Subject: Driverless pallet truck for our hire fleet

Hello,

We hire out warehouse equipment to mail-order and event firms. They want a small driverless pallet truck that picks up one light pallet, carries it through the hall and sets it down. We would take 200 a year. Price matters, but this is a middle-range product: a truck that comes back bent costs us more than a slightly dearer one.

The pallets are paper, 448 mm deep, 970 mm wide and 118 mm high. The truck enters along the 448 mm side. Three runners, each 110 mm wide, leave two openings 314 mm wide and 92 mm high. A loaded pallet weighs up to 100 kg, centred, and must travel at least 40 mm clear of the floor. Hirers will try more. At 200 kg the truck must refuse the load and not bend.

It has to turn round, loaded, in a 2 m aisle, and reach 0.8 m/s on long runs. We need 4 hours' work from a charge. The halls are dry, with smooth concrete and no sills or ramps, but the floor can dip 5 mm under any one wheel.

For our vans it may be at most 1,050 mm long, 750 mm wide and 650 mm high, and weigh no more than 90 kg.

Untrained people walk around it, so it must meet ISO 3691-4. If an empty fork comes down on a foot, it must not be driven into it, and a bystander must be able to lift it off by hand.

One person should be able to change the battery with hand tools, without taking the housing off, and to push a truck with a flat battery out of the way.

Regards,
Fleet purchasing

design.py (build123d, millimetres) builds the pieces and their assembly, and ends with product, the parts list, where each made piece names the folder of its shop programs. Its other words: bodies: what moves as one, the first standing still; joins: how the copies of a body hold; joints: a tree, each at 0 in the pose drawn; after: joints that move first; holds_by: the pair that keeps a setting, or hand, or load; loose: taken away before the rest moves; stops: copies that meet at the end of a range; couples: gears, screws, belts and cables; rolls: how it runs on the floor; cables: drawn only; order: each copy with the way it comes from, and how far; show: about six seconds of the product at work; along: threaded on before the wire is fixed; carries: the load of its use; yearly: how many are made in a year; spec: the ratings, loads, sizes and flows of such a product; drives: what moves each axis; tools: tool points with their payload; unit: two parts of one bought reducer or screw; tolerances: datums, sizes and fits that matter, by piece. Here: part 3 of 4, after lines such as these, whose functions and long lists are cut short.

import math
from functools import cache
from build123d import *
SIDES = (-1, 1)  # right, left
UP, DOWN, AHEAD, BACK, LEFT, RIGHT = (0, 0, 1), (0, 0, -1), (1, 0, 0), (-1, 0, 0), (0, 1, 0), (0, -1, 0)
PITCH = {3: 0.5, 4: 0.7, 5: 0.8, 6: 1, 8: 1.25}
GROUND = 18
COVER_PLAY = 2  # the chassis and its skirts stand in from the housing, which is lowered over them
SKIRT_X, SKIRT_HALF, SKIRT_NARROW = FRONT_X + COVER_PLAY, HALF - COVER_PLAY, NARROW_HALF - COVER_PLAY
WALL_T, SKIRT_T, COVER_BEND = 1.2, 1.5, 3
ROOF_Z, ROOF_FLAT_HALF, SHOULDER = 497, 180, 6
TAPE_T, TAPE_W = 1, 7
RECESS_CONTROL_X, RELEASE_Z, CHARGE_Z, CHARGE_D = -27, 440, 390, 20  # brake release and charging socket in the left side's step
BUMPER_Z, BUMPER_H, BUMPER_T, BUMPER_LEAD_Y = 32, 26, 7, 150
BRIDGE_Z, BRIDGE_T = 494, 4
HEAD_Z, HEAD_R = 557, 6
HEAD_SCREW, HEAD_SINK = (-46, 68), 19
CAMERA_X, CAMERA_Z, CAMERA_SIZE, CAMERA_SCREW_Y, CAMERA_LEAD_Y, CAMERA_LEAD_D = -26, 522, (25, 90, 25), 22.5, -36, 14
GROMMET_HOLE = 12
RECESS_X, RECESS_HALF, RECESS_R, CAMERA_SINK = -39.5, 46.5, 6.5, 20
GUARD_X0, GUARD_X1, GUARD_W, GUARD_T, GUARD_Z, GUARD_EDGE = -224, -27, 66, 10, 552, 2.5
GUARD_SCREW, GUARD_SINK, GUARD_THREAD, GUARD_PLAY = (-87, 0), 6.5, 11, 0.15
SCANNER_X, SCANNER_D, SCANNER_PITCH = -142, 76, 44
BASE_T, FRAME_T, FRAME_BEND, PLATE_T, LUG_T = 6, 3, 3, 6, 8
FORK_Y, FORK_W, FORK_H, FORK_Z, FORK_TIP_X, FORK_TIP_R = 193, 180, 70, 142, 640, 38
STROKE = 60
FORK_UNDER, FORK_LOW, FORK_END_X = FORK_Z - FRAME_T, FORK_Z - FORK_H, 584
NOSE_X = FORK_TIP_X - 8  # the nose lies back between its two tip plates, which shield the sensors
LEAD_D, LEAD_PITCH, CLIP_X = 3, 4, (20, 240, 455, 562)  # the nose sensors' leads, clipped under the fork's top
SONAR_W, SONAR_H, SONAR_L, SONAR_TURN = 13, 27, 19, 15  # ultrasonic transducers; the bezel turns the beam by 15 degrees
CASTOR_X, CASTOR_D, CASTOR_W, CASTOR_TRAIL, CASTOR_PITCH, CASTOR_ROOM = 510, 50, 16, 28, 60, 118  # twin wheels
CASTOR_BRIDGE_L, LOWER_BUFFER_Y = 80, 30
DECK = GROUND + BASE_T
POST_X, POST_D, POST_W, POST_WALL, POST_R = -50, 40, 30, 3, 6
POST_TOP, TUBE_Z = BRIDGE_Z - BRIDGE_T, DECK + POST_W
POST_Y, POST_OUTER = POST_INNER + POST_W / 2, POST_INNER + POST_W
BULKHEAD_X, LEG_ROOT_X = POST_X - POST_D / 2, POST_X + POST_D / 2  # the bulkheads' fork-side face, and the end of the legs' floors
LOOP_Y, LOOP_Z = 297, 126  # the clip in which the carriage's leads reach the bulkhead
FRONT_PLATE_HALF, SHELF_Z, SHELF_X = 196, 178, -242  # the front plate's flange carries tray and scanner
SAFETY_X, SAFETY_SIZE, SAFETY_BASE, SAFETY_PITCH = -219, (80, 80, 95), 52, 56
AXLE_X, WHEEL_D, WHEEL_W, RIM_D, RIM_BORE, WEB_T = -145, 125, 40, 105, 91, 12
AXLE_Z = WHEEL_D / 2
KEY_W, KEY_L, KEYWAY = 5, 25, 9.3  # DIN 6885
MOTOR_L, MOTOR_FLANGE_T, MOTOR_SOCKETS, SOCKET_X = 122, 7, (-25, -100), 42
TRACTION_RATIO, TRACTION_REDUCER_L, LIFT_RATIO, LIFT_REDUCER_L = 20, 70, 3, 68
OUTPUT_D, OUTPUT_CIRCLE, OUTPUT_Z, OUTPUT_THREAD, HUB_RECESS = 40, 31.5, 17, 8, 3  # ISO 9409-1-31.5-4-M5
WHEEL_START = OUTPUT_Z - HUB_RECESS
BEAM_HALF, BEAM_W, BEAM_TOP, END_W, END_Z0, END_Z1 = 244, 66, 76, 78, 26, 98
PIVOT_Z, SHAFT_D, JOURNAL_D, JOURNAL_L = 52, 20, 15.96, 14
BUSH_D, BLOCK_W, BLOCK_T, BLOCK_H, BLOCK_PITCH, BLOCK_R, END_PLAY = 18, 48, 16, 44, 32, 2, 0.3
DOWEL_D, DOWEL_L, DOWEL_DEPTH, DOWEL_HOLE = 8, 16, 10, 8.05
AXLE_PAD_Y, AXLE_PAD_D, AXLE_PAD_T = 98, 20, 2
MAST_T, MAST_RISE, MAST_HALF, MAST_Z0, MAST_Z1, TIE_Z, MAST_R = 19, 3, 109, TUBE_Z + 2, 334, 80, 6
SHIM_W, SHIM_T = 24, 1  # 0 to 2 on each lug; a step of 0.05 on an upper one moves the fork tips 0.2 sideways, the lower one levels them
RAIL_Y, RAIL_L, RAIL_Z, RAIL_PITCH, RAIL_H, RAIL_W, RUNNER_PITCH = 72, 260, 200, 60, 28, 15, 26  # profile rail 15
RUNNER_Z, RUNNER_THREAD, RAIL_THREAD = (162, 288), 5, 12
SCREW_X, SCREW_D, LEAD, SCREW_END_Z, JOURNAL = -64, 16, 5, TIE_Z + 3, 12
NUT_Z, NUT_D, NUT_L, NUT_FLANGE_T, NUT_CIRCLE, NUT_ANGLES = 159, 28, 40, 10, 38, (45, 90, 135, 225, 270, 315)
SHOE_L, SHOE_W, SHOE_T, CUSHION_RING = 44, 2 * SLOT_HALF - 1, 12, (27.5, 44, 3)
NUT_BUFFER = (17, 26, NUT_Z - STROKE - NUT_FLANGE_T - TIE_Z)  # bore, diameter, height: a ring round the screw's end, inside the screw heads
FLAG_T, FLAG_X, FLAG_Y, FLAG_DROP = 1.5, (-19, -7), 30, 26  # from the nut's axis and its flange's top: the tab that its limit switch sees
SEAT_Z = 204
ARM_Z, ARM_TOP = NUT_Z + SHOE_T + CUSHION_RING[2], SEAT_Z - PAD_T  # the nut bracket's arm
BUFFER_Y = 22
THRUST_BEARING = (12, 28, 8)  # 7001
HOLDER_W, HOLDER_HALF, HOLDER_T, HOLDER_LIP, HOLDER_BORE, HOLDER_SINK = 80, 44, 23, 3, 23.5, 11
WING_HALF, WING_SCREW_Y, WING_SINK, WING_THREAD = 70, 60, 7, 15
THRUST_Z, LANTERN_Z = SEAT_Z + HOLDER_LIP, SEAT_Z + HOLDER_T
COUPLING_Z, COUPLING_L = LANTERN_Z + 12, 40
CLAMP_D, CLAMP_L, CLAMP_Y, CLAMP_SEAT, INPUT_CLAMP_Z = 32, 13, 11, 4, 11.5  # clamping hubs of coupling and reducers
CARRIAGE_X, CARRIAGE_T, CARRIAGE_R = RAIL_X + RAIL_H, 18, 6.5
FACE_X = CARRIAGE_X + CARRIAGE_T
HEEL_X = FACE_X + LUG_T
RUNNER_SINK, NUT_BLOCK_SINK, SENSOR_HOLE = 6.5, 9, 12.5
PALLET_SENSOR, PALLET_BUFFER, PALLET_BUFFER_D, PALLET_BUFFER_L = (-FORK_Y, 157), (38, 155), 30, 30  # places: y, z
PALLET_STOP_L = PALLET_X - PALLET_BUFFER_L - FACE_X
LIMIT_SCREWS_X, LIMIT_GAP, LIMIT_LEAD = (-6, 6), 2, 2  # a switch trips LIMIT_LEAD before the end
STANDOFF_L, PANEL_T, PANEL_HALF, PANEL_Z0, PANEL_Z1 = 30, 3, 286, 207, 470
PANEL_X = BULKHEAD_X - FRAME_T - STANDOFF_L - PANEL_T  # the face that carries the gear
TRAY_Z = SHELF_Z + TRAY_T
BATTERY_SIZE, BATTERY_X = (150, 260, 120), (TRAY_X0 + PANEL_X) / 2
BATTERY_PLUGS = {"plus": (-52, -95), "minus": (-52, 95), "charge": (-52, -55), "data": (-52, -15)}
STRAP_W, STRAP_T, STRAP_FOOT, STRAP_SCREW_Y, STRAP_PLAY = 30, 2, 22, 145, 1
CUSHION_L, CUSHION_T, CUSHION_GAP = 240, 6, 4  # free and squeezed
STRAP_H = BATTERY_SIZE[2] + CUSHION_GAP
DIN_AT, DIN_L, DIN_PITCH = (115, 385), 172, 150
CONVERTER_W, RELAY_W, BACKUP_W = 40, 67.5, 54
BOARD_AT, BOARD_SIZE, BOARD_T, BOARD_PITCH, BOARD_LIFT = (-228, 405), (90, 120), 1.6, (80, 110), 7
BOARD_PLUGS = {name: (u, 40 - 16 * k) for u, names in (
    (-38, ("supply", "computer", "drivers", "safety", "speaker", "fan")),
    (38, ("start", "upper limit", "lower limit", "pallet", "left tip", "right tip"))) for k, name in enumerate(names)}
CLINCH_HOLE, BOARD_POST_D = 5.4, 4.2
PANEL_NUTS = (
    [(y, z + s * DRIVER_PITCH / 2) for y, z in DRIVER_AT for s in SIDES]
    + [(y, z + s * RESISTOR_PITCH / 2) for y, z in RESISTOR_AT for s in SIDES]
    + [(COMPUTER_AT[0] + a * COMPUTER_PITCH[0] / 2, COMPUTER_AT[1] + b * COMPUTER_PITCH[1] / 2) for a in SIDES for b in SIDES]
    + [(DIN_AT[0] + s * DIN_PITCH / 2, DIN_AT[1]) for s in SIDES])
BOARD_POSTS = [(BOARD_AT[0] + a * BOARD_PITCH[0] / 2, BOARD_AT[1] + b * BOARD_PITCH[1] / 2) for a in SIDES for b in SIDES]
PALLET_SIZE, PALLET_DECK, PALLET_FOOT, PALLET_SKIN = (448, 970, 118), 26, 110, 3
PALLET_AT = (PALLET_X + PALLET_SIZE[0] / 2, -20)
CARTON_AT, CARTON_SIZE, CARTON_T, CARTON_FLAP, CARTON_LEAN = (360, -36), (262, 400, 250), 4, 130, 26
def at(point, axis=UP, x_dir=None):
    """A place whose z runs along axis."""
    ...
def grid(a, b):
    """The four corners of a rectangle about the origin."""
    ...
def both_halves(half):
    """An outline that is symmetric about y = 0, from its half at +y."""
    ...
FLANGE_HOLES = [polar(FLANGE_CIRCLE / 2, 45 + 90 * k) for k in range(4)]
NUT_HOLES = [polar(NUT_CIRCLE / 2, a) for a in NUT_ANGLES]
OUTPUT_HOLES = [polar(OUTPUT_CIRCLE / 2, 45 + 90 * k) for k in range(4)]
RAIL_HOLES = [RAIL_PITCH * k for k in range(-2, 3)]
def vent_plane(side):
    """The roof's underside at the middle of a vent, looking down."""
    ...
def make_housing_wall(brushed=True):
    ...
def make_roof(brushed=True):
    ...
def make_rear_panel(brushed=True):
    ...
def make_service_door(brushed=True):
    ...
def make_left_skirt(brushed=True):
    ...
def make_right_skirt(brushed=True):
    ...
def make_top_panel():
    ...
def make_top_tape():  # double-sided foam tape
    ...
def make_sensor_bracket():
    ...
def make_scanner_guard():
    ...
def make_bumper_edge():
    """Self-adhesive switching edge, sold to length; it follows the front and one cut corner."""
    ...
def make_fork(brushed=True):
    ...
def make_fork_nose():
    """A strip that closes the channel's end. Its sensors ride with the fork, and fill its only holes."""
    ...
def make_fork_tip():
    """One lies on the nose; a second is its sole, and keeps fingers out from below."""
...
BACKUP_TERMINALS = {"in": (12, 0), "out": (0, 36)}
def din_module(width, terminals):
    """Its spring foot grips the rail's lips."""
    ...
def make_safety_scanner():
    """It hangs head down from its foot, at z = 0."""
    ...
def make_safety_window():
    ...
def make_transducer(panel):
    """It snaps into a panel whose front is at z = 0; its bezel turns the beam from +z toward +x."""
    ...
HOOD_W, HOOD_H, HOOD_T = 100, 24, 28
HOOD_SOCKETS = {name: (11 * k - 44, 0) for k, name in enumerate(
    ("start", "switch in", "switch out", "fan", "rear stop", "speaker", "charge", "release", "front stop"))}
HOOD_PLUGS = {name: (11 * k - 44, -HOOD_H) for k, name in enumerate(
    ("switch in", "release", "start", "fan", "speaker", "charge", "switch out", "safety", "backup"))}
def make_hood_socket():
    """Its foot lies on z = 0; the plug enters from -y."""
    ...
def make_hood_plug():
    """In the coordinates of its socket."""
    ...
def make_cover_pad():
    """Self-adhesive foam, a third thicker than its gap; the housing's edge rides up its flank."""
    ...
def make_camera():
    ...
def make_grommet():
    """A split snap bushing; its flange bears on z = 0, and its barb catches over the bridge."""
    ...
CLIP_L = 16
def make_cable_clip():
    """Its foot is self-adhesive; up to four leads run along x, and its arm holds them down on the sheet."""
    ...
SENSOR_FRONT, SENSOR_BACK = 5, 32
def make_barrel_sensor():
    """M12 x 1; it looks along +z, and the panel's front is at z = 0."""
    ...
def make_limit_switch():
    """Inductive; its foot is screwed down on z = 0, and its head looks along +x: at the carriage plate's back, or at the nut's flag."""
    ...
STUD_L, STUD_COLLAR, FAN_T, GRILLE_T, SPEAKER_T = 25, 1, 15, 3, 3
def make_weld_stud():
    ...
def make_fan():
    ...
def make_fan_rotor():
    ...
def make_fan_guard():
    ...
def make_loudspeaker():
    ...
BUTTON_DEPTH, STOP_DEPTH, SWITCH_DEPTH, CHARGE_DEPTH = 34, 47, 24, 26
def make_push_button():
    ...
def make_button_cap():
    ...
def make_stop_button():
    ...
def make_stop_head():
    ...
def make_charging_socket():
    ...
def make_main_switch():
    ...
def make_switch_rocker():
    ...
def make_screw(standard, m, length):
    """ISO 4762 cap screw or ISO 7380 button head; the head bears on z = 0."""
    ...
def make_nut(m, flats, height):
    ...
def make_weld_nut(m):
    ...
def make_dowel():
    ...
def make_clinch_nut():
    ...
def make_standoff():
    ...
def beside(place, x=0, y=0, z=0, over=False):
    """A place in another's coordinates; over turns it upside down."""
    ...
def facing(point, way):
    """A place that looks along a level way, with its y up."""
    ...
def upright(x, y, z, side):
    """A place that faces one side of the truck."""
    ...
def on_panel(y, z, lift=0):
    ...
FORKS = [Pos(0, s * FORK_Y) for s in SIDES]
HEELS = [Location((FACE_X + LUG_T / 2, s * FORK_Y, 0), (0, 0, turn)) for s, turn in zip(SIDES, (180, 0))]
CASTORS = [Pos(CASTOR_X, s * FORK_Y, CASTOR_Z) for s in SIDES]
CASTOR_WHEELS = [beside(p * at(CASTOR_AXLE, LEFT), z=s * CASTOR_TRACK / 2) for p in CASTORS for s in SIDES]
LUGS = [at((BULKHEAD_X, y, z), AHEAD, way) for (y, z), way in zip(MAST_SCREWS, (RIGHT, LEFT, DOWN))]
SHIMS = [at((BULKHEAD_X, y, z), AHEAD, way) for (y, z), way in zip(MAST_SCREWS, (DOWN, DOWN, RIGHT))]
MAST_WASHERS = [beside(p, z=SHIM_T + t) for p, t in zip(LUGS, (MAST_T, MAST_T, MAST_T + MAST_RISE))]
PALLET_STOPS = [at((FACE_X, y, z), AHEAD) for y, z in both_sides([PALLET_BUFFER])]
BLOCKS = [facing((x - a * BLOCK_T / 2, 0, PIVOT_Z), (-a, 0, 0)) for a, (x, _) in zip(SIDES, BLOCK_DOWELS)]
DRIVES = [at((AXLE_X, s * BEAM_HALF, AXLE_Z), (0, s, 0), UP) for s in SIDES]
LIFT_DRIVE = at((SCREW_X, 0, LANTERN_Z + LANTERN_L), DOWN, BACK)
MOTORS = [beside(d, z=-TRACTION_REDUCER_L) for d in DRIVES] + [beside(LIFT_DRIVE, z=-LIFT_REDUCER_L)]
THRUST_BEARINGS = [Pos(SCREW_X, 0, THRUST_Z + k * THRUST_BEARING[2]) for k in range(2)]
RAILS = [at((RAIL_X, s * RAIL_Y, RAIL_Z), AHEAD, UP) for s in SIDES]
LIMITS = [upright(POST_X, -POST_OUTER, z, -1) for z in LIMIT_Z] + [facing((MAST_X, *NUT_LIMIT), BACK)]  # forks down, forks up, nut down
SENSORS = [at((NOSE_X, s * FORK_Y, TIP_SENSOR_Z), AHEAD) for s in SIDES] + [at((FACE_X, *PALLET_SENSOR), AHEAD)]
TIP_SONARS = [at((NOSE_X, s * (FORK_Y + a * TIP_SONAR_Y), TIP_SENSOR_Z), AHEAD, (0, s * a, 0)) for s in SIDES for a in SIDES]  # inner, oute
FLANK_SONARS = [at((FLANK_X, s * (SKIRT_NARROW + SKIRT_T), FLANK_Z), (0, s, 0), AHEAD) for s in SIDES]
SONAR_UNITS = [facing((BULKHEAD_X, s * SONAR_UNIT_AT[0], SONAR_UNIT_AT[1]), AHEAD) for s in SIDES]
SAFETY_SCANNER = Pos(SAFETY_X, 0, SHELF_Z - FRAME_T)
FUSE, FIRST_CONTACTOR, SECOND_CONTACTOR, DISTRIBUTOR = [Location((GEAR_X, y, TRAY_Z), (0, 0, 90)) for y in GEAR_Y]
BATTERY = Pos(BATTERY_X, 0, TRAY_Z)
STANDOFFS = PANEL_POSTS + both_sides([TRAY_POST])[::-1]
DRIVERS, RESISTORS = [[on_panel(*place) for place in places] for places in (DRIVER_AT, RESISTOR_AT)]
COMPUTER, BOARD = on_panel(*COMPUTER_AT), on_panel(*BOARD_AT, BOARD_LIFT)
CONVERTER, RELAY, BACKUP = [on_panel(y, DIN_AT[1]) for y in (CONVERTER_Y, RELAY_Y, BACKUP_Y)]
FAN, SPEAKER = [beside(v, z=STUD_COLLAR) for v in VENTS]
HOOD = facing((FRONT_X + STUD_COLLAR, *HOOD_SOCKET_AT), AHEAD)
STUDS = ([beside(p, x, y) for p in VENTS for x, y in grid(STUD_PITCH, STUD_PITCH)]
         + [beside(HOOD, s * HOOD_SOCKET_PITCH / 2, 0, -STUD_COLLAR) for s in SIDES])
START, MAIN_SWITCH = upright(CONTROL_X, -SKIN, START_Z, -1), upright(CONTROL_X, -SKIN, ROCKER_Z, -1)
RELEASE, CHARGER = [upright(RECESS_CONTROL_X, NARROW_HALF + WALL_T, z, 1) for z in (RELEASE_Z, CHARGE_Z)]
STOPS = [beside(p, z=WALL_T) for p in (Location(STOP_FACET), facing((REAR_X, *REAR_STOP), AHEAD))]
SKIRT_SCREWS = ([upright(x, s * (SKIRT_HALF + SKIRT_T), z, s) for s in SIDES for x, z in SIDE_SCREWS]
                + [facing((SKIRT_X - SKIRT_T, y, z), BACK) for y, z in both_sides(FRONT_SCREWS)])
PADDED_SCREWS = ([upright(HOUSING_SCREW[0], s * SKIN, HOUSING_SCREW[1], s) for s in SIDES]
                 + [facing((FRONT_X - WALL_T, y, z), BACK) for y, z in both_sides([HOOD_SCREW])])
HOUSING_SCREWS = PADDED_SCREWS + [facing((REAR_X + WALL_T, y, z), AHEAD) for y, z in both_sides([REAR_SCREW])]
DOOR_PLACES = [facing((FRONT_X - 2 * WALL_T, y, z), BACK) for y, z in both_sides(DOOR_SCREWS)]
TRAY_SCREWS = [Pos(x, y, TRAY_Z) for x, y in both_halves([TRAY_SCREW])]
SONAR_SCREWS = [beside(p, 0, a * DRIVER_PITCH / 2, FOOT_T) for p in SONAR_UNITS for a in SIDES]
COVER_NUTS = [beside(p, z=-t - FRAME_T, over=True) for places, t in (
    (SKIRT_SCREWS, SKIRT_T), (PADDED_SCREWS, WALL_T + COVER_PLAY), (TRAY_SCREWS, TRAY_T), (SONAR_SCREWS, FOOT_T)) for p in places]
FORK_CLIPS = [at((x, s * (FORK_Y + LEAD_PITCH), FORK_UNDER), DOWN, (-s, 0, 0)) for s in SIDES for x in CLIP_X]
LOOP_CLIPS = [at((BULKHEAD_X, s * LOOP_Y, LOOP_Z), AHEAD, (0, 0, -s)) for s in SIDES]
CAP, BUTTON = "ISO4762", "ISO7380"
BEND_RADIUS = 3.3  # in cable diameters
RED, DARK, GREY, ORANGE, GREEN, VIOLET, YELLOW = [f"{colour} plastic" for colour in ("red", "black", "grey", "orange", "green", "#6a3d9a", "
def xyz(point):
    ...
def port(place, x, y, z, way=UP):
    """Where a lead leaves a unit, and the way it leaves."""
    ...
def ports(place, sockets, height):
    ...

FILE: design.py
def lay(d, start, route, end, body="chassis"):
    """A run of straights and bends. Each word of the route is a straight along that axis, to a value or to the end's."""
    corners = [start[0]]
    for word in route.split():
        k, corner = "xyz".index(word[0]), list(corners[-1])
        corner[k] = float(word[1:]) if word[1:] else tuple(end[0])[k]
        corners.append(Vector(corner))
    ways = [(b - a).normalized() for a, b in zip(corners, corners[1:])]
    points = [(corners[0], ways[0])]
    for corner, before, after in zip(corners[1:], ways, ways[1:]):
        points += [(corner - before * BEND_RADIUS * d, before), (corner + after * BEND_RADIUS * d, after)]
    return [[body, xyz(point), xyz(way)] for point, way in points + [(corners[-1], ways[-1])]]


def cable(d, finish, start, route, end):
    return {"d": d, "finish": finish, "through": lay(d, start, route, end)}


def axle_cable(d, finish, start, route, end):
    """Its last bend rocks with the axle, and the straight before that gives."""
    points = lay(d, start, route, end)
    return {"d": d, "finish": finish, "through": points[:-3] + [["axle", *point[1:]] for point in points[-3:]]}


def carriage_lead(finish, start, route, side, lane, onward, end):
    """It leaves the carriage sideways, hangs in a loop that takes the stroke, and rises through its lane of the bulkhead's clip."""
    clip = Vector(BULKHEAD_X + LEAD_D / 2, side * (LOOP_Y + (lane - 1.5) * LEAD_PITCH), LOOP_Z - CLIP_L / 2), Vector(UP)
    turn = f"x{LOOP_X + lane * LEAD_PITCH} y{side * (FORK_Y + 2 * LEAD_PITCH + 11)}"
    return {"d": LEAD_D, "finish": finish, "through": lay(LEAD_D, start, f"{route} {turn}", clip, "carriage") + lay(LEAD_D, clip, onward, end)}


F1 = ports(FUSE, FUSE_POLES, FUSE_H + 8)
K1, K2 = [ports(place, CONTACTOR_POLES, CONTACTOR_H + 8) for place in (FIRST_CONTACTOR, SECOND_CONTACTOR)]
BUS = ports(DISTRIBUTOR, DISTRIBUTOR_POLES, DISTRIBUTOR_H + 8)
PACK = ports(BATTERY, BATTERY_PLUGS, BATTERY_SIZE[2] + 10)
AMP = [ports(place, DRIVER_SOCKETS, DRIVER_H + 8) for place in DRIVERS]
BRAKING, PRECHARGE = [ports(place, RESISTOR_POLES, RESISTOR_H + 8) for place in RESISTORS]
POWER, ENCODER = [[port(place, SOCKET_X, 0, z, AHEAD) for place in MOTORS] for z in MOTOR_SOCKETS]
PC = ports(COMPUTER, COMPUTER_SOCKETS, COMPUTER_H + 8)
SAFE, DC, UPS = [ports(place, terminals, DIN_DEPTH + 8) for place, terminals in (
    (RELAY, RELAY_TERMINALS), (CONVERTER, CONVERTER_TERMINALS), (BACKUP, BACKUP_TERMINALS))]
IO = ports(BOARD, BOARD_PLUGS, BOARD_T)
SOCKET, PLUG = ports(HOOD, HOOD_SOCKETS, HOOD_T), ports(HOOD, HOOD_PLUGS, HOOD_T)
ECHO = [ports(place, SONAR_SOCKETS, SONAR_UNIT_H + 8) for place in SONAR_UNITS]
SWITCH_TABS = [port(MAIN_SWITCH, 0, s * 7, -SWITCH_DEPTH, DOWN) for s in SIDES]
FAN_LEADS = [port(FAN, 35, s, FAN_T / 2 + s, AHEAD) for s in SIDES]
FAN_PINS = [port(HOOD, HOOD_SOCKETS["fan"][0] - s, -s, HOOD_T) for s in SIDES]
STOP_LEADS = [port(place, 0, 10.5, 8 - STOP_DEPTH, LEFT) for place in STOPS]
EDGES = [port(Location(), SKIRT_X - SKIRT_T, s * BUMPER_LEAD_Y, BUMPER_Z, AHEAD) for s in SIDES]
SCANNER_LEADS = [port(SAFETY_SCANNER, SAFETY_SIZE[0] / 2, s * 14, -SAFETY_BASE / 2, AHEAD) for s in SIDES]
LIMIT_LEADS = [port(place, 0, 9, 6, LEFT) for place in LIMITS]
SENSOR_LEADS = [port(place, 0, 0, -SENSOR_BACK, DOWN) for place in SENSORS]
TIP_LEADS = [port(place, 0, 0, -SONAR_L, DOWN) for place in TIP_SONARS]
FLANK_LEADS = [port(place, 0, -s * SONAR_H / 2, -7, (0, -s, 0)) for s, place in zip(SIDES, FLANK_SONARS)]
LOOP_X = -48  # where the first lane turns sideways behind the carriage
EYE_RUN = f"x{NOSE_X - SENSOR_BACK - 10} z{FORK_UNDER - LEAD_D / 2}"  # up to the fork's top, and into the lanes of its clips
TIP_RUNS = [f"x{NOSE_X - SONAR_L - 10} z{FORK_UNDER - LEAD_D / 2} y{s * (FORK_Y + k * LEAD_PITCH)}" for s in SIDES for k in (1, 2)]

CABLES = [
    # In the housing, to its socket
    cable(3, RED, SWITCH_TABS[0], "y-296 x-196 z440 y-276 z x-221 y x", SOCKET["switch in"]),
    cable(3, RED, SWITCH_TABS[1], "y-296 x-190 z434 y-270 z x-216 y x", SOCKET["switch out"]),
    cable(4, GREY, port(START, 0, 0, -BUTTON_DEPTH, DOWN), "y-283 z x-226 y x", SOCKET["start"]),
    cable(1.2, RED, FAN_LEADS[0], "x-126 y-171 z461 x-210 z y x", FAN_PINS[0]),
    cable(1.2, DARK, FAN_LEADS[1], "x-128 y-173 z459 x-212 z y x", FAN_PINS[1]),
    cable(4, YELLOW, STOP_LEADS[1], "z y-162 x-205 y x", SOCKET["rear stop"]),
    cable(2.5, DARK, port(SPEAKER, 22.5, 0, 29, AHEAD), "x-140 y157 z x-202 y x", SOCKET["speaker"]),
    cable(6, RED, port(CHARGER, 0, 0, -CHARGE_DEPTH, DOWN), "y166 z x-209 y x", SOCKET["charge"]),
    cable(4, YELLOW, port(RELEASE, 0, 0, -BUTTON_DEPTH, DOWN), "y176 z x-216 y x", SOCKET["release"]),
    cable(4, YELLOW, STOP_LEADS[0], "z x-222 y x", SOCKET["front stop"]),
    # 10 mm2: battery, fuse, both contactors, distribution block
    cable(6, RED, PACK["plus"], "z332 y x-160 z236 x z", F1["in"]),
    cable(6, RED, F1["out"], "z268 x-160 y x z", K1["in"]),
    cable(6, RED, K1["out"], "z330 x-160 y220 x z266 y z", K2["in"]),
    cable(6, RED, K2["out"], "z266 x-182 y274 x y z", BUS["plus"]),
    cable(6, DARK, PACK["minus"], "z332 y138 z248 x-158 y x z", BUS["minus"]),
    # Charging, precharge across the second contactor, brake resistor
    cable(5, RED, PLUG["charge"], "x-200 y z418 x z", PACK["charge"]),
    cable(2.5, RED, K2["in tap"], "z250 y z232 x-180 z x", PRECHARGE["first"]),
    cable(2.5, RED, K2["out tap"], "z252 x-196 y250 z y x", PRECHARGE["second"]),
    cable(3, DARK, AMP[0]["resistor"], "x-160 z284 y z x", BRAKING["first"]),
    cable(3, DARK, AMP[0]["resistor return"], "x-160 z302 y z322 x-140 z x", BRAKING["second"]),
    # Two cores of 2.5 mm2 to each driver; phases with the brake pair, and encoder, to each motor
    cable(6.5, DARK, BUS["right"], "z330 y-144 z374 y z x", AMP[0]["supply"]),
    cable(6.5, DARK, BUS["left"], "z y280 x-180 y x", AMP[1]["supply"]),
    cable(6.5, DARK, BUS["lift"], "z352 x-126 y312 z x-170 y x", AMP[2]["supply"]),
    axle_cable(7, ORANGE, AMP[0]["motor"], "x-194 y-268 x z150 y z", POWER[0]),
    axle_cable(7, ORANGE, AMP[1]["motor"], "x-172 z140 x-96 y x z", POWER[1]),
    cable(7, ORANGE, AMP[2]["motor"], "x-172 z440 y z x", POWER[2]),
    axle_cable(5, GREEN, AMP[0]["encoder"], "x-166 z162 y x-110 z128 x z", ENCODER[0]),
    axle_cable(5, GREEN, AMP[1]["encoder"], "x-180 z180 x z144 y z", ENCODER[1]),
    cable(5, GREEN, AMP[2]["encoder"], "x-198 z y x", ENCODER[2]),
    cable(3, GREY, LIMIT_LEADS[2], "z110 x-96 y300 z x-186 y x", AMP[2]["limit"]),
    # Control supply
    cable(3, RED, F1["small"], "z434 x-248 y x-228 z x", PLUG["switch in"]),
    cable(3, RED, PLUG["switch out"], "x-228 z406 y z x", DC["in"]),
    cable(3, DARK, DC["return"], "x-230 z328 y164 z244 y242 x y z", BUS["controls"]),
    cable(4, DARK, DC["computer"], "x-228 z442 y z x", PC["supply"]),
    cable(4, DARK, DC["board"], "x-234 y-48 z y x", IO["supply"]),
    cable(3.5, DARK, DC["relay"], "x-226 z450 y z x", SAFE["supply"]),
    # Brake release
    cable(3.5, DARK, DC["backup"], "x-226 z358 y z x", UPS["in"]),
    cable(3.5, DARK, UPS["out"], "x-248 y x-224 z x", PLUG["backup"]),
    cable(3.5, DARK, PLUG["release"], "x-226 y z x", AMP[0]["release in"]),
    cable(3.5, DARK, AMP[0]["release out"], "x-168 y-170 z332 y188 z y x", AMP[1]["release in"]),
    # CAN bus, scanners and camera
    cable(4, VIOLET, PC["bus"], "x-170 y z x", IO["computer"]),
    cable(4, VIOLET, IO["drivers"], "x-162 y z x", AMP[0]["bus in"]),
    cable(4, VIOLET, AMP[0]["bus out"], "x-162 y-160 z328 x-190 y206 z238 y x-162 z x", AMP[1]["bus out"]),
    cable(4, VIOLET, AMP[1]["bus in"], "x-162 z276 y248 z408 y z x", AMP[2]["bus in"]),
    cable(4, VIOLET, PACK["data"], "z x-208 y x", PC["battery"]),
    cable(4.5, GREY, port(Location(), SCANNER_X, 0, BRIDGE_Z - 8, DOWN), "z466 y x-174 z x", PC["scanner"]),
    cable(4.5, GREY, SCANNER_LEADS[0], "x-152 y-180 z398 y x-184 z x", PC["safety scanner"]),
    cable(4, GREY, port(Location(), CAMERA_X, CAMERA_LEAD_Y, CAMERA_Z, DOWN), "z474 x-170 y z x", PC["camera"]),
    # Safety circuit
    cable(5, YELLOW, PLUG["safety"], "x-210 z376 y x-246 z x", SAFE["hood"]),
    cable(4.5, YELLOW, SCANNER_LEADS[1], "x-164 y194 z258 x-238 z y x", SAFE["scanner"]),
    cable(4, YELLOW, EDGES[0], "x-230 y-208 x-258 z y-180 x-204 y14 x-238 y x", SAFE["right edge"]),
    cable(4, YELLOW, EDGES[1], "x-232 y204 z174 x-260 z336 x y x-242 z x", SAFE["left edge"]),
    *[carriage_lead(YELLOW, TIP_LEADS[2 * k + j], TIP_RUNS[2 * k + j], s, 2 + j, f"z{236 + j * LEAD_PITCH} y{s * (270 + j * LEAD_PITCH)} z x-26 y x", ECHO[k][name])
      for k, s in enumerate(SIDES) for j, name in enumerate(("inner tip", "outer tip"))],
    *[cable(LEAD_D, YELLOW, lead, "z x-16 y x", sockets["flank"]) for lead, sockets in zip(FLANK_LEADS, ECHO)],
    cable(3.5, YELLOW, ECHO[0]["outputs"], "x-26 y-36 x-98 y20 z x-232 y x", SAFE["right sonar"]),
    cable(3.5, YELLOW, ECHO[1]["outputs"], "x-20 z474 y156 x-136 z448 x-226 z y x", SAFE["left sonar"]),
    cable(5, YELLOW, SAFE["right"], "x-242 y-50 x-204 y z x", AMP[0]["safety"]),
    cable(5, YELLOW, SAFE["left"], "x-242 y176 z x-206 y x", AMP[1]["safety"]),
    cable(5, YELLOW, SAFE["lift"], "x-232 z390 y x-174 z x", AMP[2]["safety"]),
    cable(4, YELLOW, SAFE["first coil"], "x-242 y-164 x z308 y z", K1["small"]),
    cable(4, YELLOW, SAFE["second coil"], "x-240 y z328 x z", K2["small"]),
    cable(3.5, YELLOW, SAFE["board"], "x-242 y z372 x-166 z x", IO["safety"]),
    # Inputs and outputs of the board
    cable(3, GREY, PLUG["start"], "x-152 z424 y z x", IO["start"]),
    cable(2.5, DARK, PLUG["fan"], "x-198 z y x", IO["fan"]),
    cable(2.5, DARK, PLUG["speaker"], "x-180 z x-160 y x", IO["speaker"]),
    cable(3, GREY, LIMIT_LEADS[0], "z166 y-178 x-142 y-254 z392 y-234 z y x", IO["lower limit"]),
    cable(3, GREY, LIMIT_LEADS[1], "z474 x-142 z450 y-246 z y x", IO["upper limit"]),

    carriage_lead(GREY, SENSOR_LEADS[0], EYE_RUN, -1, 1, "z150 y-262 x-90 z322 y-290 x-142 z y x", IO["right tip"]),
    carriage_lead(GREY, SENSOR_LEADS[1], EYE_RUN, 1, 1, "z150 y168 x-104 y18 z176 y-260 x-142 z402 y-286 z y x", IO["left tip"]),
    carriage_lead(GREY, SENSOR_LEADS[2], "", -1, 0, "z146 y-268 x-90 y-300 z342 x-118 y x-144 z x", IO["pallet"]),
]

if __name__ == "__main__":
    assembly = Compound(children=[
        Location() * make_base_plate(),  # Base plate-1
        facing((POST_X, 0, DECK + POST_W / 2), RIGHT) * make_cross_tube(),  # Cross tube-1
        *[Pos(POST_X, s * POST_Y) * make_post() for s in SIDES],  # Post
        *[p * make_mast_lug() for p in LUGS],  # Mast lug
        Location() * make_right_bulkhead(),  # Right bulkhead-1
        Location() * make_left_bulkhead(),  # Left bulkhead-1
        Location() * make_front_plate(),  # Front plate-1
        *[p * make_weld_nut(4) for p in COVER_NUTS],  # Cover nut
        Location() * make_top_bridge(),  # Top bridge-1
        *[at((x, y, POST_TOP), DOWN) * make_weld_nut(6) for x, y in both_halves([HEAD_SCREW])],  # Bridge nut
        FORKS[0] * make_right_leg(),  # Right leg-1
        FORKS[1] * make_left_leg(),  # Left leg-1
        *[Pos(0, s * (POST_OUTER + LUG_T / 2)) * make_leg_web() for s in SIDES],  # Leg web
        *[p * make_leg_nose() for p in FORKS],  # Leg nose
        *[p * make_castor_bridge() for p in CASTORS],  # Castor bridge
        *[p * make_castor_plate() for p in CASTORS],  # Castor plate
        *[p * make_castor_fork() for p in CASTORS],  # Castor fork
        *[p * make_castor_wheel() for p in CASTOR_WHEELS],  # Castor wheel
        *[beside(p, x, y, -3, True) * make_screw(BUTTON, 6, 10) for p in CASTORS for x, y in grid(CASTOR_PITCH, CASTOR_PITCH)],  # Castor screw
        *[beside(p, 0, s * LOWER_BUFFER_Y, PLATE_T, True) * make_pad(20) for p in CASTORS for s in SIDES],  # Lower buffer
        *[p * make_cable_clip() for p in FORK_CLIPS + LOOP_CLIPS],  # Cable clip

        Pos(AXLE_X, 0) * make_axle_beam(),  # Axle beam-1
        *[upright(AXLE_X, s * BEAM_HALF, AXLE_Z, s) * make_axle_end() for s in SIDES],  # Axle end
        at((AXLE_X, 0, PIVOT_Z), AHEAD) * make_pivot_shaft(),  # Pivot shaft-1
        *[p * make_journal_block() for p in BLOCKS],  # Journal block
        *[p * make_bush() for p in BLOCKS],  # Bush
        *[Pos(x, y, GROUND) * make_dowel() for x, y in BLOCK_DOWELS],  # Dowel
        *[Pos(x, y, DECK + BLOCK_H) * make_screw(CAP, 6, 50) for x, y in BLOCK_SCREWS],  # Block screw
        *[at((AXLE_X, s * AXLE_PAD_Y, DECK), DOWN) * make_pad(AXLE_PAD_D, AXLE_PAD_T) for s in SIDES],  # Axle buffer
        *[p * make_wheel_hub() for p in DRIVES],  # Wheel hub
        *[p * make_tyre() for p in DRIVES],  # Tyre
        *[beside(p, x, y, WHEEL_START + WEB_T) * make_screw(CAP, 5, 16) for p in DRIVES for x, y in OUTPUT_HOLES],  # Wheel screw
        *[p * make_wheel_reducer() for p in DRIVES],  # Wheel reducer
        *[p * make_wheel_reducer_output() for p in DRIVES],  # Wheel reducer output
        *[p * make_reducer_input() for p in MOTORS[:2]],  # Wheel reducer input
        *[beside(p, x, y, LUG_T) * make_screw(BUTTON, 5, 16) for p in DRIVES for x, y in FLANGE_HOLES],  # Reducer screw
        *[p * clamp_screw(INPUT_CLAMP_Z) * make_screw(CAP, 4, 12) for p in MOTORS],  # Hub screw
        *[p * make_motor() for p in MOTORS],  # Servo motor
        *[p * make_motor_rotor() for p in MOTORS],  # Servo rotor
        *[beside(p, x, y, -MOTOR_FLANGE_T, True) * make_screw(CAP, 5, 16) for p in MOTORS for x, y in FLANGE_HOLES],  # Motor screw

        Location() * make_mast_plate(),  # Mast plate-1
        *[p * make_mast_shim() for p in SHIMS],  # Mast shim
        *[p * make_ring(8.4, 16, 1.6) for p in MAST_WASHERS],  # Mast washer
        *[beside(p, z=1.6) * make_screw(CAP, 8, 35) for p in MAST_WASHERS],  # Mast screw
        LIFT_DRIVE * make_lift_reducer(),  # Lift reducer-1
        LIFT_DRIVE * make_lift_reducer_output(),  # Lift reducer output-1
        MOTORS[2] * make_reducer_input(),  # Lift reducer input-1
        LIFT_DRIVE * KEY_SEAT * make_key(),  # Key-1
        Pos(SCREW_X, 0, COUPLING_Z) * make_coupling(),  # Coupling-1
        *[Pos(SCREW_X, 0, COUPLING_Z) * clamp_screw(z) * make_screw(CAP, 4, 12) for z in COUPLING_CLAMPS],  # Coupling screw
        Pos(SCREW_X, 0, LANTERN_Z) * make_lantern(),  # Lantern-1
        Pos(SCREW_X, 0, SEAT_Z) * make_bearing_plate(),  # Bearing plate-1
        *[p * make_outer_ring(*THRUST_BEARING) for p in THRUST_BEARINGS],  # Screw bearing outer ring
        *[p * make_inner_ring(*THRUST_BEARING) for p in THRUST_BEARINGS],  # Screw bearing inner ring
        Pos(SCREW_X, 0, THRUST_TOP) * make_lock_nut(),  # Lock nut-1
        *[at((SCREW_X + x, y, SEAT_Z + HOLDER_SINK), DOWN) * make_screw(CAP, 5, 90) for x, y in FLANGE_HOLES],  # Tie screw
        *[at((SCREW_X - HOLDER_W / 2 + WING_SINK, y, z), BACK) * make_screw(CAP, 6, 40) for y, z in WING_SCREWS],  # Wing screw
        *[Pos(SCREW_X, s * BUFFER_Y, SEAT_Z) * make_pad(12) for s in SIDES],  # Upper buffer
        Pos(SCREW_X, 0) * make_ball_screw(),  # Ball screw-1
        Pos(SCREW_X, 0, NUT_Z) * make_ball_nut(),  # Ball nut-1
        Pos(SCREW_X, 0, NUT_Z) * make_nut_shoe(),  # Nut shoe-1
        Pos(SCREW_X, 0, NUT_Z + SHOE_T) * make_ring(*CUSHION_RING),  # Nut cushion-1
        Pos(SCREW_X, 0, ARM_Z) * make_nut_bracket(),  # Nut bracket-1
        Pos(SCREW_X, 0, NUT_Z) * make_nut_flag(),  # Nut flag-1
        *[at((SCREW_X + x, y, NUT_Z - NUT_FLANGE_T - FLAG_T * (k in FLAG_SCREWS)), DOWN) * make_screw(BUTTON, 5, 20)
          for k, (x, y) in enumerate(NUT_HOLES)],  # Ball nut screw
        Pos(SCREW_X, 0, TIE_Z) * make_ring(*NUT_BUFFER),  # Nut buffer-1
        *[p * make_rail() for p in RAILS],  # Rail
        *[beside(p, x, 0, RAIL_W - RAIL_SINK) * make_screw(CAP, 4, 20) for p in RAILS for x in RAIL_HOLES],  # Rail screw
        *[beside(p, z - RAIL_Z) * make_rail_block() for p in RAILS for z in RUNNER_Z],  # Rail block

        Location() * make_carriage_plate(),  # Carriage plate-1
        *[at((FACE_X - RUNNER_SINK, y, z), AHEAD) * make_screw(CAP, 4, 16) for y, z in RUNNER_SCREWS],  # Carriage screw
        *[at((FACE_X - NUT_BLOCK_SINK, y, z), AHEAD) * make_screw(CAP, 6, 20) for y, z in NUT_BLOCK_SCREWS],  # Nut bracket screw
        *[at((FACE_X - DOWEL_DEPTH, y, z), AHEAD) * make_dowel() for y, z in FORK_DOWELS],  # Dowel
        *[p * make_pallet_stop() for p in PALLET_STOPS],  # Pallet stop
        *[beside(p, z=-CARRIAGE_T, over=True) * make_screw(CAP, 8, 35) for p in PALLET_STOPS],  # Pallet stop screw
        *[beside(p, z=PALLET_STOP_L) * make_pallet_buffer() for p in PALLET_STOPS],  # Pallet buffer
        *[p * make_heel_plate() for p in HEELS],  # Heel plate
        *[p * make_fork() for p in FORKS],  # Fork
        *[p * make_fork_nose() for p in FORKS],  # Fork nose
        *[beside(p, z=z) * make_fork_tip() for z in (FORK_UNDER, FORK_LOW) for p in FORKS],  # Fork tip
        *[at((HEEL_X, y, z), AHEAD) * make_screw(CAP, 8, 25) for y, z in FORK_SCREWS],  # Fork screw
        *[p * make_barrel_sensor() for p in SENSORS],  # Photo sensor
        *[p * make_nut(12, 14, 2) for p in SENSORS],  # Sensor front nut
        *[beside(p, z=-t, over=True) * make_nut(12, 17, 4) for p, t in zip(SENSORS, (FRAME_T, FRAME_T, CARRIAGE_T))],  # Sensor rear nut
        *[p * make_limit_switch() for p in LIMITS],  # Limit switch
        *[beside(p, x, 0, 12) * make_screw(CAP, 3, 20) for p in LIMITS for x in LIMIT_SCREWS_X],  # Limit switch screw

        Location() * make_battery_tray(),  # Battery tray-1
        *[p * make_screw(CAP, 4, 10) for p in TRAY_SCREWS],  # Tray screw
        *[at((x, y, SHELF_Z), DOWN) * make_clinch_nut() for x, y in GEAR_SCREWS + STRAP_SCREWS],  # Tray nut
        BATTERY * make_battery(),  # Battery-1
        BATTERY * make_battery_strap(),  # Battery strap-1
        beside(BATTERY, z=STRAP_H) * make_battery_cushion(),  # Battery cushion-1
        *[Pos(x, y, TRAY_Z + STRAP_T) * make_screw(CAP, 4, 10) for x, y in STRAP_SCREWS],  # Strap screw
        FUSE * make_fuse_holder(),  # Fuse holder-1
        *[p * make_contactor() for p in (FIRST_CONTACTOR, SECOND_CONTACTOR)],  # Contactor
        DISTRIBUTOR * make_distributor(),  # Distribution block-1
        *[Pos(x, y, TRAY_Z + FOOT_T) * make_screw(CAP, 4, 10) for x, y in GEAR_SCREWS],  # Switchgear screw
        *[at((BULKHEAD_X - FRAME_T, y, z), BACK) * make_standoff() for y, z in STANDOFFS],  # Standoff
        *[at((BULKHEAD_X, y, z), AHEAD) * make_nut(5, 8, 4.7) for y, z in STANDOFFS],  # Standoff nut
        Location() * make_electronics_plate(),  # Electronics plate-1
        *[on_panel(y, z) * make_screw(CAP, 5, 12) for y, z in STANDOFFS],  # Plate screw
        *[at((PANEL_X + PANEL_T, y, z), AHEAD) * make_clinch_nut() for y, z in PANEL_NUTS],  # Plate nut
        *[on_panel(y, z, -PANEL_T) * make_ring(3, BOARD_POST_D, PANEL_T + BOARD_LIFT) for y, z in BOARD_POSTS],  # Board post
        *[p * make_servo_driver() for p in DRIVERS],  # Servo driver
        RESISTORS[0] * make_resistor(),  # Brake resistor-1
        RESISTORS[1] * make_resistor(),  # Precharge resistor-1
        COMPUTER * make_computer(),  # Computer-1
        on_panel(*DIN_AT) * make_din_rail(),  # DIN rail-1
        *[on_panel(y, z, t) * make_screw(CAP, 4, 10) for (y, z), t in zip(PANEL_NUTS, [FOOT_T] * 14 + [1] * 2)],  # Unit screw
        RELAY * din_module(RELAY_W, RELAY_TERMINALS),  # Safety controller-1
        CONVERTER * din_module(CONVERTER_W, CONVERTER_TERMINALS),  # Converter-1
        BACKUP * din_module(BACKUP_W, BACKUP_TERMINALS),  # Back-up supply-1
        BOARD * make_io_board(),  # IO board-1
        *[on_panel(y, z, BOARD_LIFT + BOARD_T) * make_screw(CAP, 3, 8) for y, z in BOARD_POSTS],  # Board screw
        SAFETY_SCANNER * make_safety_scanner(),  # Safety scanner-1
        SAFETY_SCANNER * make_safety_window(),  # Safety scanner window-1
        *[Pos(x, y, SHELF_Z) * make_screw(BUTTON, 5, 10) for x, y in SAFETY_SCREWS],  # Safety scanner screw
        *[p * make_transducer(FRAME_T) for p in TIP_SONARS],  # Tip transducer
        *[p * make_transducer(SKIRT_T) for p in FLANK_SONARS],  # Flank transducer
        *[p * make_sonar_unit() for p in SONAR_UNITS],  # Ultrasonic unit
        *[p * make_screw(CAP, 4, 12) for p in SONAR_SCREWS],  # Ultrasonic unit screw
        Pos(SCANNER_X, 0, BRIDGE_Z) * make_navigation_scanner(),  # Navigation scanner-1
        Pos(SCANNER_X, 0, BRIDGE_Z) * make_scanner_window(),  # Scanner window-1
        *[at((SCANNER_X + x, y, POST_TOP), DOWN) * make_screw(CAP, 3, 8) for x, y in grid(SCANNER_PITCH, SCANNER_PITCH)],  # Scanner screw

        Location() * make_right_skirt(),  # Right skirt-1
        Location() * make_left_skirt(),  # Left skirt-1
        *[p * make_screw(BUTTON, 4, 10) for p in SKIRT_SCREWS + HOUSING_SCREWS],  # Cover screw
        *[beside(p, z=-WALL_T - COVER_PLAY) * make_cover_pad() for p in PADDED_SCREWS],  # Cover pad
        *[Location((0, 0, BUMPER_Z), (a, 0, 0)) * make_bumper_edge() for a in (180, 0)],  # Bumper edge
        Location() * make_housing_wall(),  # Housing wall-1
        Location() * make_roof(),  # Roof-1
        Location() * make_rear_panel(),  # Rear panel-1
        Location() * make_service_door(),  # Service door-1
        *[beside(p, z=-2 * WALL_T, over=True) * make_weld_nut(4) for p in DOOR_PLACES],  # Door nut
        *[p * make_screw(BUTTON, 4, 8) for p in DOOR_PLACES],  # Door screw
        Pos(0, 0, ROOF_Z) * make_top_tape(),  # Top tape-1
        Pos(0, 0, ROOF_Z + TAPE_T) * make_top_panel(),  # Top panel-1
        *[p * make_weld_stud() for p in STUDS],  # Weld stud
        FAN * make_fan(),  # Fan-1
        FAN * make_fan_rotor(),  # Fan rotor-1
        beside(FAN, z=FAN_T) * make_fan_guard(),  # Fan guard-1
        SPEAKER * make_loudspeaker(),  # Loudspeaker-1
        HOOD * make_hood_socket(),  # Housing socket-1
        HOOD * make_hood_plug(),  # Housing plug-1
        *[beside(p, z=STUD_COLLAR + t) * make_nut(4, 7, 3.2) for p, t in zip(STUDS, [FAN_T + GRILLE_T] * 4 + [SPEAKER_T] * 4 + [FOOT_T] * 2)],  # Stud nut
        START * make_push_button(),  # Start button-1
        START * make_button_cap(),  # Start button cap-1
        RELEASE * make_push_button(),  # Brake release button-1
        RELEASE * make_button_cap(),  # Brake release cap-1
        *[p * make_stop_button() for p in STOPS],  # Emergency stop button
        *[p * make_stop_head() for p in STOPS],  # Emergency stop head
        *[beside(p, z=-WALL_T, over=True) * make_nut(22, 27, 3) for p in (START, RELEASE, *STOPS)],  # Button nut
        MAIN_SWITCH * make_main_switch(),  # Main switch-1
        MAIN_SWITCH * make_switch_rocker(),  # Main switch rocker-1
        CHARGER * make_charging_socket(),  # Charging socket-1
        beside(CHARGER, z=-WALL_T, over=True) * make_nut(CHARGE_D, 24, 3),  # Socket nut-1
        Location() * make_sensor_bracket(),  # Sensor bracket-1
        *[Pos(x, y, HEAD_Z - HEAD_SINK) * make_screw(CAP, 6, 55) for x, y in both_halves([HEAD_SCREW])],  # Sensor bracket screw
        Pos(CAMERA_X, 0, CAMERA_Z) * make_camera(),  # Camera-1
        Pos(CAMERA_X, CAMERA_LEAD_Y, POST_TOP) * make_grommet(),  # Grommet-1
        *[at((CAMERA_X, s * CAMERA_SCREW_Y, BRIDGE_Z + CAMERA_SINK), DOWN) * make_screw(CAP, 3, 12) for s in SIDES],  # Camera screw
        Pos(0, 0, GUARD_Z) * make_scanner_guard(),  # Scanner guard-1
        Pos(*GUARD_SCREW, GUARD_Z + GUARD_T - GUARD_SINK) * make_screw(CAP, 6, 12),  # Guard screw-1

        Pos(*PALLET_AT, FORK_Z) * make_pallet(),  # Pallet-1
        Pos(*CARTON_AT, FORK_Z + PALLET_DECK) * make_carton(),  # Carton-1
    ])


# ---------------------------------------------------------------- the product

def n(name, *numbers):
    """Copies of a piece by their numbers."""
    return [f"{name}-{k}" for k in numbers or (1,)]


def every(name, last, first=1):
    return n(name, *range(first, last + 1))


def made(material, finish, *names, **more):
    return {name: {"folder": name.lower().replace(" ", "_"), "material": material, "finish": finish, **more} for name in names}


def unit(bought, material, finish, grams, *threads, **more):
    return {"bought": bought, "material": material, "finish": finish, "grams": grams, **({"threads": list(threads)} if threads else {}), **more}


def thread(male, d, z0, z1, x=0, y=0, pitch=None):
    return {"male": male, "d": d, "pitch": pitch or PITCH[d], "from": [x, y, z0], "to": [x, y, z1]}


def screws(standard, m, length, *names, **more):
    return {name: {"bought": f"{standard} M{m}x{length}", **more} for name in names}


def clamp_thread(z):
    return {"male": False, "d": 4, "pitch": PITCH[4], "from": [-0.6, CLAMP_Y, z], "to": [-9, CLAMP_Y, z]}


def reducer_threads(length):
    return [thread(False, 5, z0, z1, x, y) for x, y in FLANGE_HOLES for z0, z1 in ((0, -12), (-length, 12 - length))]


def panel_nut(m, pitch, flats, height, grams):
    return unit(f"thin panel nut M{m}x{pitch}, hexagon {flats}, {height} thick, brass", "brass", "nickel", grams, thread(False, m, 0, height, pitch=pitch))


def fits(face, *seats):
    """The face that locates a piece, and its round seats as (point, size); the first seat is the second datum."""
    features = [{"at": list(point), "size": size, "ra": 0.8} for point, size in seats]
    return {"general": "ISO 2768-mK", "datums": [list(face), features[0]["at"]], "features": features}


def hinge(name, on, place, axis=LEFT, **more):
    return {"name": name, "type": "hinge", "on": on, "moves": name, "at": xyz(place), "axis": xyz(axis), **more}


def put(copies, way=UP, travel=60):
    return {"put": copies, "from": xyz(way), "travel": travel}


def bring(name, steps, *path):
    """A group that is built aside, and its way in, from its place outward."""
    return [{"group": name, "steps": steps}, {"put": [f"@{name}"], "path": [list(move) for move in path]}]


def fit_motor(k, way, key):
    return [put(n("Servo motor", k) + n("Servo rotor", k), way), put(every("Motor screw", 4 * k, 4 * k - 3), way, 130), put(n("Hub screw", k), key)]


def drive_unit(k, side):
    """Motor and reducer drop into the beam, and slide outward into its end."""
    inside, outside = (0, -side, 0), (0, side, 0)
    return [
        *bring(f"drive unit {k}", [put(n("Wheel reducer", k) + n("Wheel reducer output", k) + n("Wheel reducer input", k)), *fit_motor(k, inside, UP)],
               (0, -20 * side, 0), (0, 0, 90)),
        put(every("Reducer screw", 4 * k, 4 * k - 3), outside),
    ]


def under_vent(side, *steps):
    return [put(copies, vent_plane(side).z_dir) for copies in steps]


STEEL, STRONG_STEEL, ALUMINIUM = "mild steel S235", "structural steel S355", "aluminium 6061-T6"
BLACK, WHITE = "#18181a paint", "#ecebe8 paint"
SERVO = "servo motor frame 60, 200 W, 24 V, 0.64 N m, 3000 rpm, with brake 1.3 N m and encoder"
WHEEL_REDUCER = (f"planetary wheel reducer frame 60, {TRACTION_RATIO}:1, 40 N m, flange output ISO 9409-1-31.5-4-M5 "
                 "in taper roller bearings, 2.4 kN radial, 100 N m tilting")
WHEEL = f"drive wheel {WHEEL_D} x {WHEEL_W}, cast polyurethane on an aluminium hub for ISO 9409-1-31.5-4-M5, 150 kg"
LIFT_REDUCER = f"planetary reducer frame 60, {LIFT_RATIO}:1, 15 N m"
BALL_SCREW = f"ball screw and nut {SCREW_D} x {LEAD}, thread {THRUST_Z - SCREW_END_Z} long, 13.5 kN"
RAIL = f"profile rail and carriage 15, standard, {RAIL_L} long, 11.4 kN"
CASTOR = f"low twin-wheel swivel castor, top plate 74 x 74, two wheels {CASTOR_D} x {CASTOR_W} polyurethane, trail {CASTOR_TRAIL}, 120 kg"
THRUST = "angular contact ball bearing 7001, 12 x 28 x 8, sealed, 5.4 kN"
SAFETY_LIDAR = "safety laser scanner IEC 61496 type 3, PL d, 24 V 6 W, 5 m protective field, field sets, OSSD pair and Ethernet"
TRANSDUCER = (f"ultrasonic safety transducer {SONAR_W} x {SONAR_H}, 34 x 10 degrees, 0.01 to 2 m, in a {SONAR_TURN} degree bezel, "
              "with flexing lead and keyed plug, snap-in for a panel of")
LIDAR, FAN_UNIT = "laser scanner 360 degrees, 25 m, 12 V 5 W", "axial fan 70 x 70 x 15, 12 V 2 W, 45 m3/h"
PUSH, HOLD = "push button 22 mm, 2 NO, 24 V", "push button 22 mm, 1 NO and 1 NC, 24 V 3 A"
E_STOP = "one-piece emergency stop switch for a 22 mm hole, 40 mm head, 2 NC"
ROCKER = "rocker switch 28 x 11, 1 pole, 24 V 10 A"
SIDE_NAMES = ("right", "left")
SET_DOWN = PALLET_SIZE[2] - PALLET_DECK - FORK_Z  # the lift's position when the pallet meets the floor
HAUL, WITHDRAWAL = 300, Vector(560, 0, STROKE + SET_DOWN)  # the pallet stays behind as the forks sink clear and back out
CASTOR_NAMES = [f"{side} castor wheel {k}" for side in SIDE_NAMES for k in (1, 2)]

EAR_NUTS, SONAR_NUTS = (n("Cover nut", 1, 2, 11), n("Cover nut", 3, 4, 12)), (n("Cover nut", 17, 18), n("Cover nut", 19, 20))
BULKHEAD_NUTS = [ear + sonar for ear, sonar in zip(EAR_NUTS, SONAR_NUTS)]
FRONT_NUTS = every("Cover nut", 10, 5) + every("Cover nut", 16, 13)
DIN_MODULES = n("Converter") + n("Safety controller") + n("Back-up supply")

product = {
    "name": "Autonomous pallet truck",
    "yearly": 200,
    "pieces": {
        **made(STEEL, BLACK, "Base plate", "Front plate", "Cross tube", "Post", "Mast lug", "Top bridge",
               "Leg nose", "Castor bridge", "Axle end", "Fork nose", "Fork tip"),
        **made(STRONG_STEEL, BLACK, "Right bulkhead", "Left bulkhead", "Right leg", "Left leg", "Leg web", "Axle beam", "Pivot shaft", "Fork", "Heel plate"),
        **made("steel DC01", BLACK, "Right skirt", "Left skirt"),
        **made("steel DC01", WHITE, "Housing wall", "Roof", "Rear panel", "Service door"),
        **made("steel DC01", "zinc steel", "Battery strap", "Nut flag"),
        **made(ALUMINIUM, "aluminium", "Journal block", "Mast plate", "Nut bracket", "Bearing plate", "Lantern"),
        **made(ALUMINIUM, BLACK, "Carriage plate", "Pallet stop"),
        **made(ALUMINIUM, "#242427 paint", "Sensor bracket", "Scanner guard"),
        **made("aluminium 5052-H32", "aluminium", "Electronics plate", "Battery tray"),
        **made("acetal (POM)", "white plastic", "Nut shoe"),
        **made("acrylic", "#0a0a0c plastic", "Top panel"),
        **made("foam", "black rubber", "Top tape"),
        **made("FR4", "green plastic", "IO board"),

        "Servo motor": unit(SERVO, "aluminium", "black paint", 1100),
        "Servo rotor": unit(SERVO, "steel", "bright steel", 330),
        "Wheel reducer": unit(WHEEL_REDUCER, "steel", "aluminium", 720, *reducer_threads(TRACTION_REDUCER_L)),
        "Wheel reducer output": unit(WHEEL_REDUCER, "steel", "bright steel", 460,
                                     *[thread(False, 5, OUTPUT_Z, OUTPUT_Z - OUTPUT_THREAD, x, y) for x, y in OUTPUT_HOLES]),
        "Wheel reducer input": unit(WHEEL_REDUCER, "steel", "bright steel", 110, clamp_thread(INPUT_CLAMP_Z)),
        "Lift reducer": unit(LIFT_REDUCER, "steel", "aluminium", 600, *reducer_threads(LIFT_REDUCER_L)),
        "Lift reducer output": unit(LIFT_REDUCER, "steel", "bright steel", 190),
        "Lift reducer input": unit(LIFT_REDUCER, "steel", "bright steel", 110, clamp_thread(INPUT_CLAMP_Z)),
        "Key": unit(f"parallel key DIN6885 A {KEY_W} x {KEY_W} x {KEY_L}, steel C45", "steel C45", "bright steel", 4.7),
        "Wheel hub": unit(WHEEL, "aluminium", "aluminium", 410),
        "Tyre": unit(WHEEL, "polyurethane", "#3a3a3c plastic", 165),
        "Screw bearing outer ring": unit(THRUST, "bearing steel", "bright steel", 15),
        "Screw bearing inner ring": unit(THRUST, "bearing steel", "bright steel", 7),
        "Ball screw": unit(BALL_SCREW, "bearing steel", "bright steel", 235, thread(True, SCREW_D, SCREW_END_Z, THRUST_Z, pitch=LEAD),
                           thread(True, JOURNAL, THRUST_TOP - 1, THRUST_TOP + LOCK_L + 4, pitch=1)),
        "Ball nut": unit(BALL_SCREW, "bearing steel", "grey steel", 220, thread(False, SCREW_D, -NUT_FLANGE_T, NUT_L, pitch=LEAD)),
        "Lock nut": unit("bearing lock nut M12x1 with brass locking pad", "steel", "blackened steel", 10, thread(False, JOURNAL, 0, LOCK_L, pitch=1)),
        "Coupling": unit("disc coupling 32 x 40 with clamping hubs, bores 10 and 14, 8 N m", "aluminium", "aluminium", 60, *map(clamp_thread, COUPLING_CLAMPS)),
        "Rail": unit(RAIL, "bearing steel", "ground steel", 375),
        "Rail block": unit(RAIL, "bearing steel", "ground steel", 180,
                           *[thread(False, 4, RAIL_H, RAIL_H - RUNNER_THREAD, x, y) for x, y in grid(RUNNER_PITCH, RUNNER_PITCH)]),
        "Bush": unit("flanged composite bush 16 x 18 x 12, flange 24", "steel", "bronze", 6.3),
        "Nut cushion": unit("flat rubber washer {} x {} x {}, NBR 70".format(*CUSHION_RING), "rubber NBR", "black rubber", 3),
        "Nut buffer": unit("end stop ring for a ball screw {} x {} x {}, polyurethane 90 Shore A".format(*NUT_BUFFER), "TPU", "black rubber", 3.3),
        "Mast shim": unit(f"slotted shims {SHIM_W} x {SHIM_W} for M8, a pack of {SHIM_T} mm from leaves of 0.05 to 1", "stainless steel 304", "stainless steel", 3.4),
        "Pallet buffer": unit(f"rubber buffer {PALLET_BUFFER_D} x {PALLET_BUFFER_L} on a steel plate with a stud M8 x {BUFFER_STUD_L}, 400 N",
                              "rubber NR", "black rubber", 42, thread(True, 8, 0, -BUFFER_STUD_L)),
        "Castor plate": unit(CASTOR, "zinc steel", "zinc steel", 175),
        "Castor fork": unit(CASTOR, "zinc steel", "zinc steel", 220),
        "Castor wheel": unit(CASTOR, "polyurethane", "#3a3a3c plastic", 60),
        "Lower buffer": {"bought": "FOOT 20x5"},
        "Upper buffer": {"bought": "FOOT 12x5"},
        "Axle buffer": {"bought": f"FOOT {AXLE_PAD_D}x{AXLE_PAD_T}"},

        "Battery": unit("LiFePO4 battery pack 25.6 V 20 Ah, with protection board, thermistor, charge gauge on CAN and charge port, 60 A",
                        "ABS", "#24406e plastic", 4800),
        "Battery cushion": unit(f"self-adhesive foam strip {STRAP_W} x {CUSHION_T}, {CUSHION_L} long", "foam", "black rubber", 3),
        "Cover pad": unit("self-adhesive foam washer 4.5 x 15, tapered", "foam", "black rubber", 0.1),
        "Grommet": unit(f"split snap bushing for a {GROMMET_HOLE} mm hole, PA6", "PA6", "black plastic", 0.4),
        "Cable clip": unit(f"self-adhesive flat clip for four {LEAD_D} mm cables, PA6", "PA6", "black plastic", 0.9),
        "Fuse holder": unit("fuse block 58 V with MIDI fuse 50 A and blade fuse 7.5 A", "PA6-GF30", "black plastic", 60),
        "Contactor": unit("DC contactor 48 V 80 A, coil 24 V 4 W with suppressor and mirror contact", "PA6-GF30", "black plastic", 170),
        "Distribution block": unit("distribution block, 2 poles, 100 A, covered, with three 25 A blade fuses", "PA6-GF30", "grey plastic", 90),
        "Servo driver": unit("servo driver 24 V, 12 A, 35 A peak, CANopen, with logic supply, two-channel STO, safe brake output, "
                             "brake release input, limit switch input, encoder output and chopper", "aluminium", "black paint", 320),
        "Brake resistor": unit("aluminium-clad resistor 2.2 ohm 50 W, 500 J", "aluminium", "aluminium", 45),
        "Precharge resistor": unit("aluminium-clad resistor 15 ohm 50 W", "aluminium", "aluminium", 45),
        "Computer": unit("fanless navigation computer 12 V 25 W, two CAN, two Ethernet, USB and Wi-Fi", "aluminium", "dark grey paint", 650),
        "Safety controller": unit("safety controller PL e, 24 V 6 W, 20 inputs, 8 safe outputs, 4 signal outputs, with speed and direction monitor "
                                  "for two encoders, for DIN rail", "PA6", "yellow plastic", 450),
        "Converter": unit("DC-DC converter 24 V to 12 V 60 W with fused 24 V 3 A outputs, for DIN rail", "PC", "grey plastic", 220),
        "Back-up supply": unit("DC back-up supply 24 V 1.5 A with its own NiMH battery, 12 Wh, for DIN rail", "PC", "grey plastic", 400),
        "DIN rail": unit(f"DIN rail EN 60715 35 x 7.5, {DIN_L} long", "steel", "zinc steel", 58),
        "Safety scanner": unit(SAFETY_LIDAR, "aluminium", "yellow paint", 770,
                               *[thread(False, 5, 0, -8, x, y) for x, y in grid(SAFETY_PITCH, SAFETY_PITCH)]),
        "Safety scanner window": unit(SAFETY_LIDAR, "PC", "#8c0f18 plastic", 18),
        "Ultrasonic unit": unit("evaluation unit for three ultrasonic safety transducers, PL d, 24 V 4 W, two OSSD pairs, two field sets",
                                "PC", "yellow plastic", 250),
        "Tip transducer": unit(f"{TRANSDUCER} {FRAME_T} mm", "PBT-GF30", "black plastic", 12),
        "Flank transducer": unit(f"{TRANSDUCER} {SKIRT_T} mm", "PBT-GF30", "black plastic", 12),
        "Housing socket": unit("panel socket, keyed, 4 poles 20 A and 26 poles 5 A", "PA6", "grey plastic", 70),
        "Housing plug": unit("latching cable plug, keyed, 4 poles 20 A and 26 poles 5 A", "PA6", "grey plastic", 70),
        "Navigation scanner": unit(LIDAR, "aluminium", "black plastic", 170, *[thread(False, 3, 0, 6, x, y) for x, y in grid(SCANNER_PITCH, SCANNER_PITCH)]),
        "Scanner window": unit(LIDAR, "PC", "#8c0f18 plastic", 15),
        "Camera": unit("depth camera 90 x 25 x 25, USB 5 V 3.5 W", "aluminium", "dark grey paint",
                       75, *[thread(False, 3, 0, 6, 0, s * CAMERA_SCREW_Y) for s in SIDES]),
        "Photo sensor": unit("diffuse photoelectric sensor M12x1, 20 to 200 mm, 10 to 30 V 20 mA, NPN", "brass",
                             "nickel", 18, thread(True, 12, 4 - SENSOR_BACK, SENSOR_FRONT, pitch=1)),
        "Limit switch": unit("inductive limit switch, 4 mm on all metals, 10 to 30 V 15 mA, NPN", "PBT-GF30", "orange plastic", 25),
        "Bumper edge": unit("self-adhesive safety switching edge 26 x 7, 24 V, four wires", "rubber EPDM", "black rubber", 60),
        "Fan": unit(FAN_UNIT, "PBT-GF30", "black plastic", 32),
        "Fan rotor": unit(FAN_UNIT, "PBT-GF30", "black plastic", 18),
        "Fan guard": unit("finger guard 70 x 70, holes at 61.5", "PA6", "black plastic", 7),
        "Loudspeaker": unit("loudspeaker 74 x 74, 16 ohm 5 W", "steel", "black paint", 130),
        "Start button": unit(PUSH, "stainless steel 304", "dark grey steel", 38, thread(True, 22, -16, 0, pitch=1.5)),
        "Start button cap": unit(PUSH, "stainless steel 304", "stainless steel", 6),
        "Brake release button": unit(HOLD, "stainless steel 304", "dark grey steel", 38, thread(True, 22, -16, 0, pitch=1.5)),
        "Brake release cap": unit(HOLD, "stainless steel 304", "stainless steel", 6),
        "Emergency stop button": unit(E_STOP, "PA6", "yellow plastic", 35, thread(True, 22, -13, 0, pitch=1.5)),
        "Emergency stop head": unit(E_STOP, "PA6", "red plastic", 15),
        "Main switch": unit(ROCKER, "PA6", "black plastic", 7),
        "Main switch rocker": unit(ROCKER, "PA6", "black plastic", 1),
        "Charging socket": unit("charging socket M20, 2 poles 30 V 15 A and a pilot pair, keyed", "zinc", "nickel", 32, thread(True, CHARGE_D, -14, 0, pitch=1.5)),
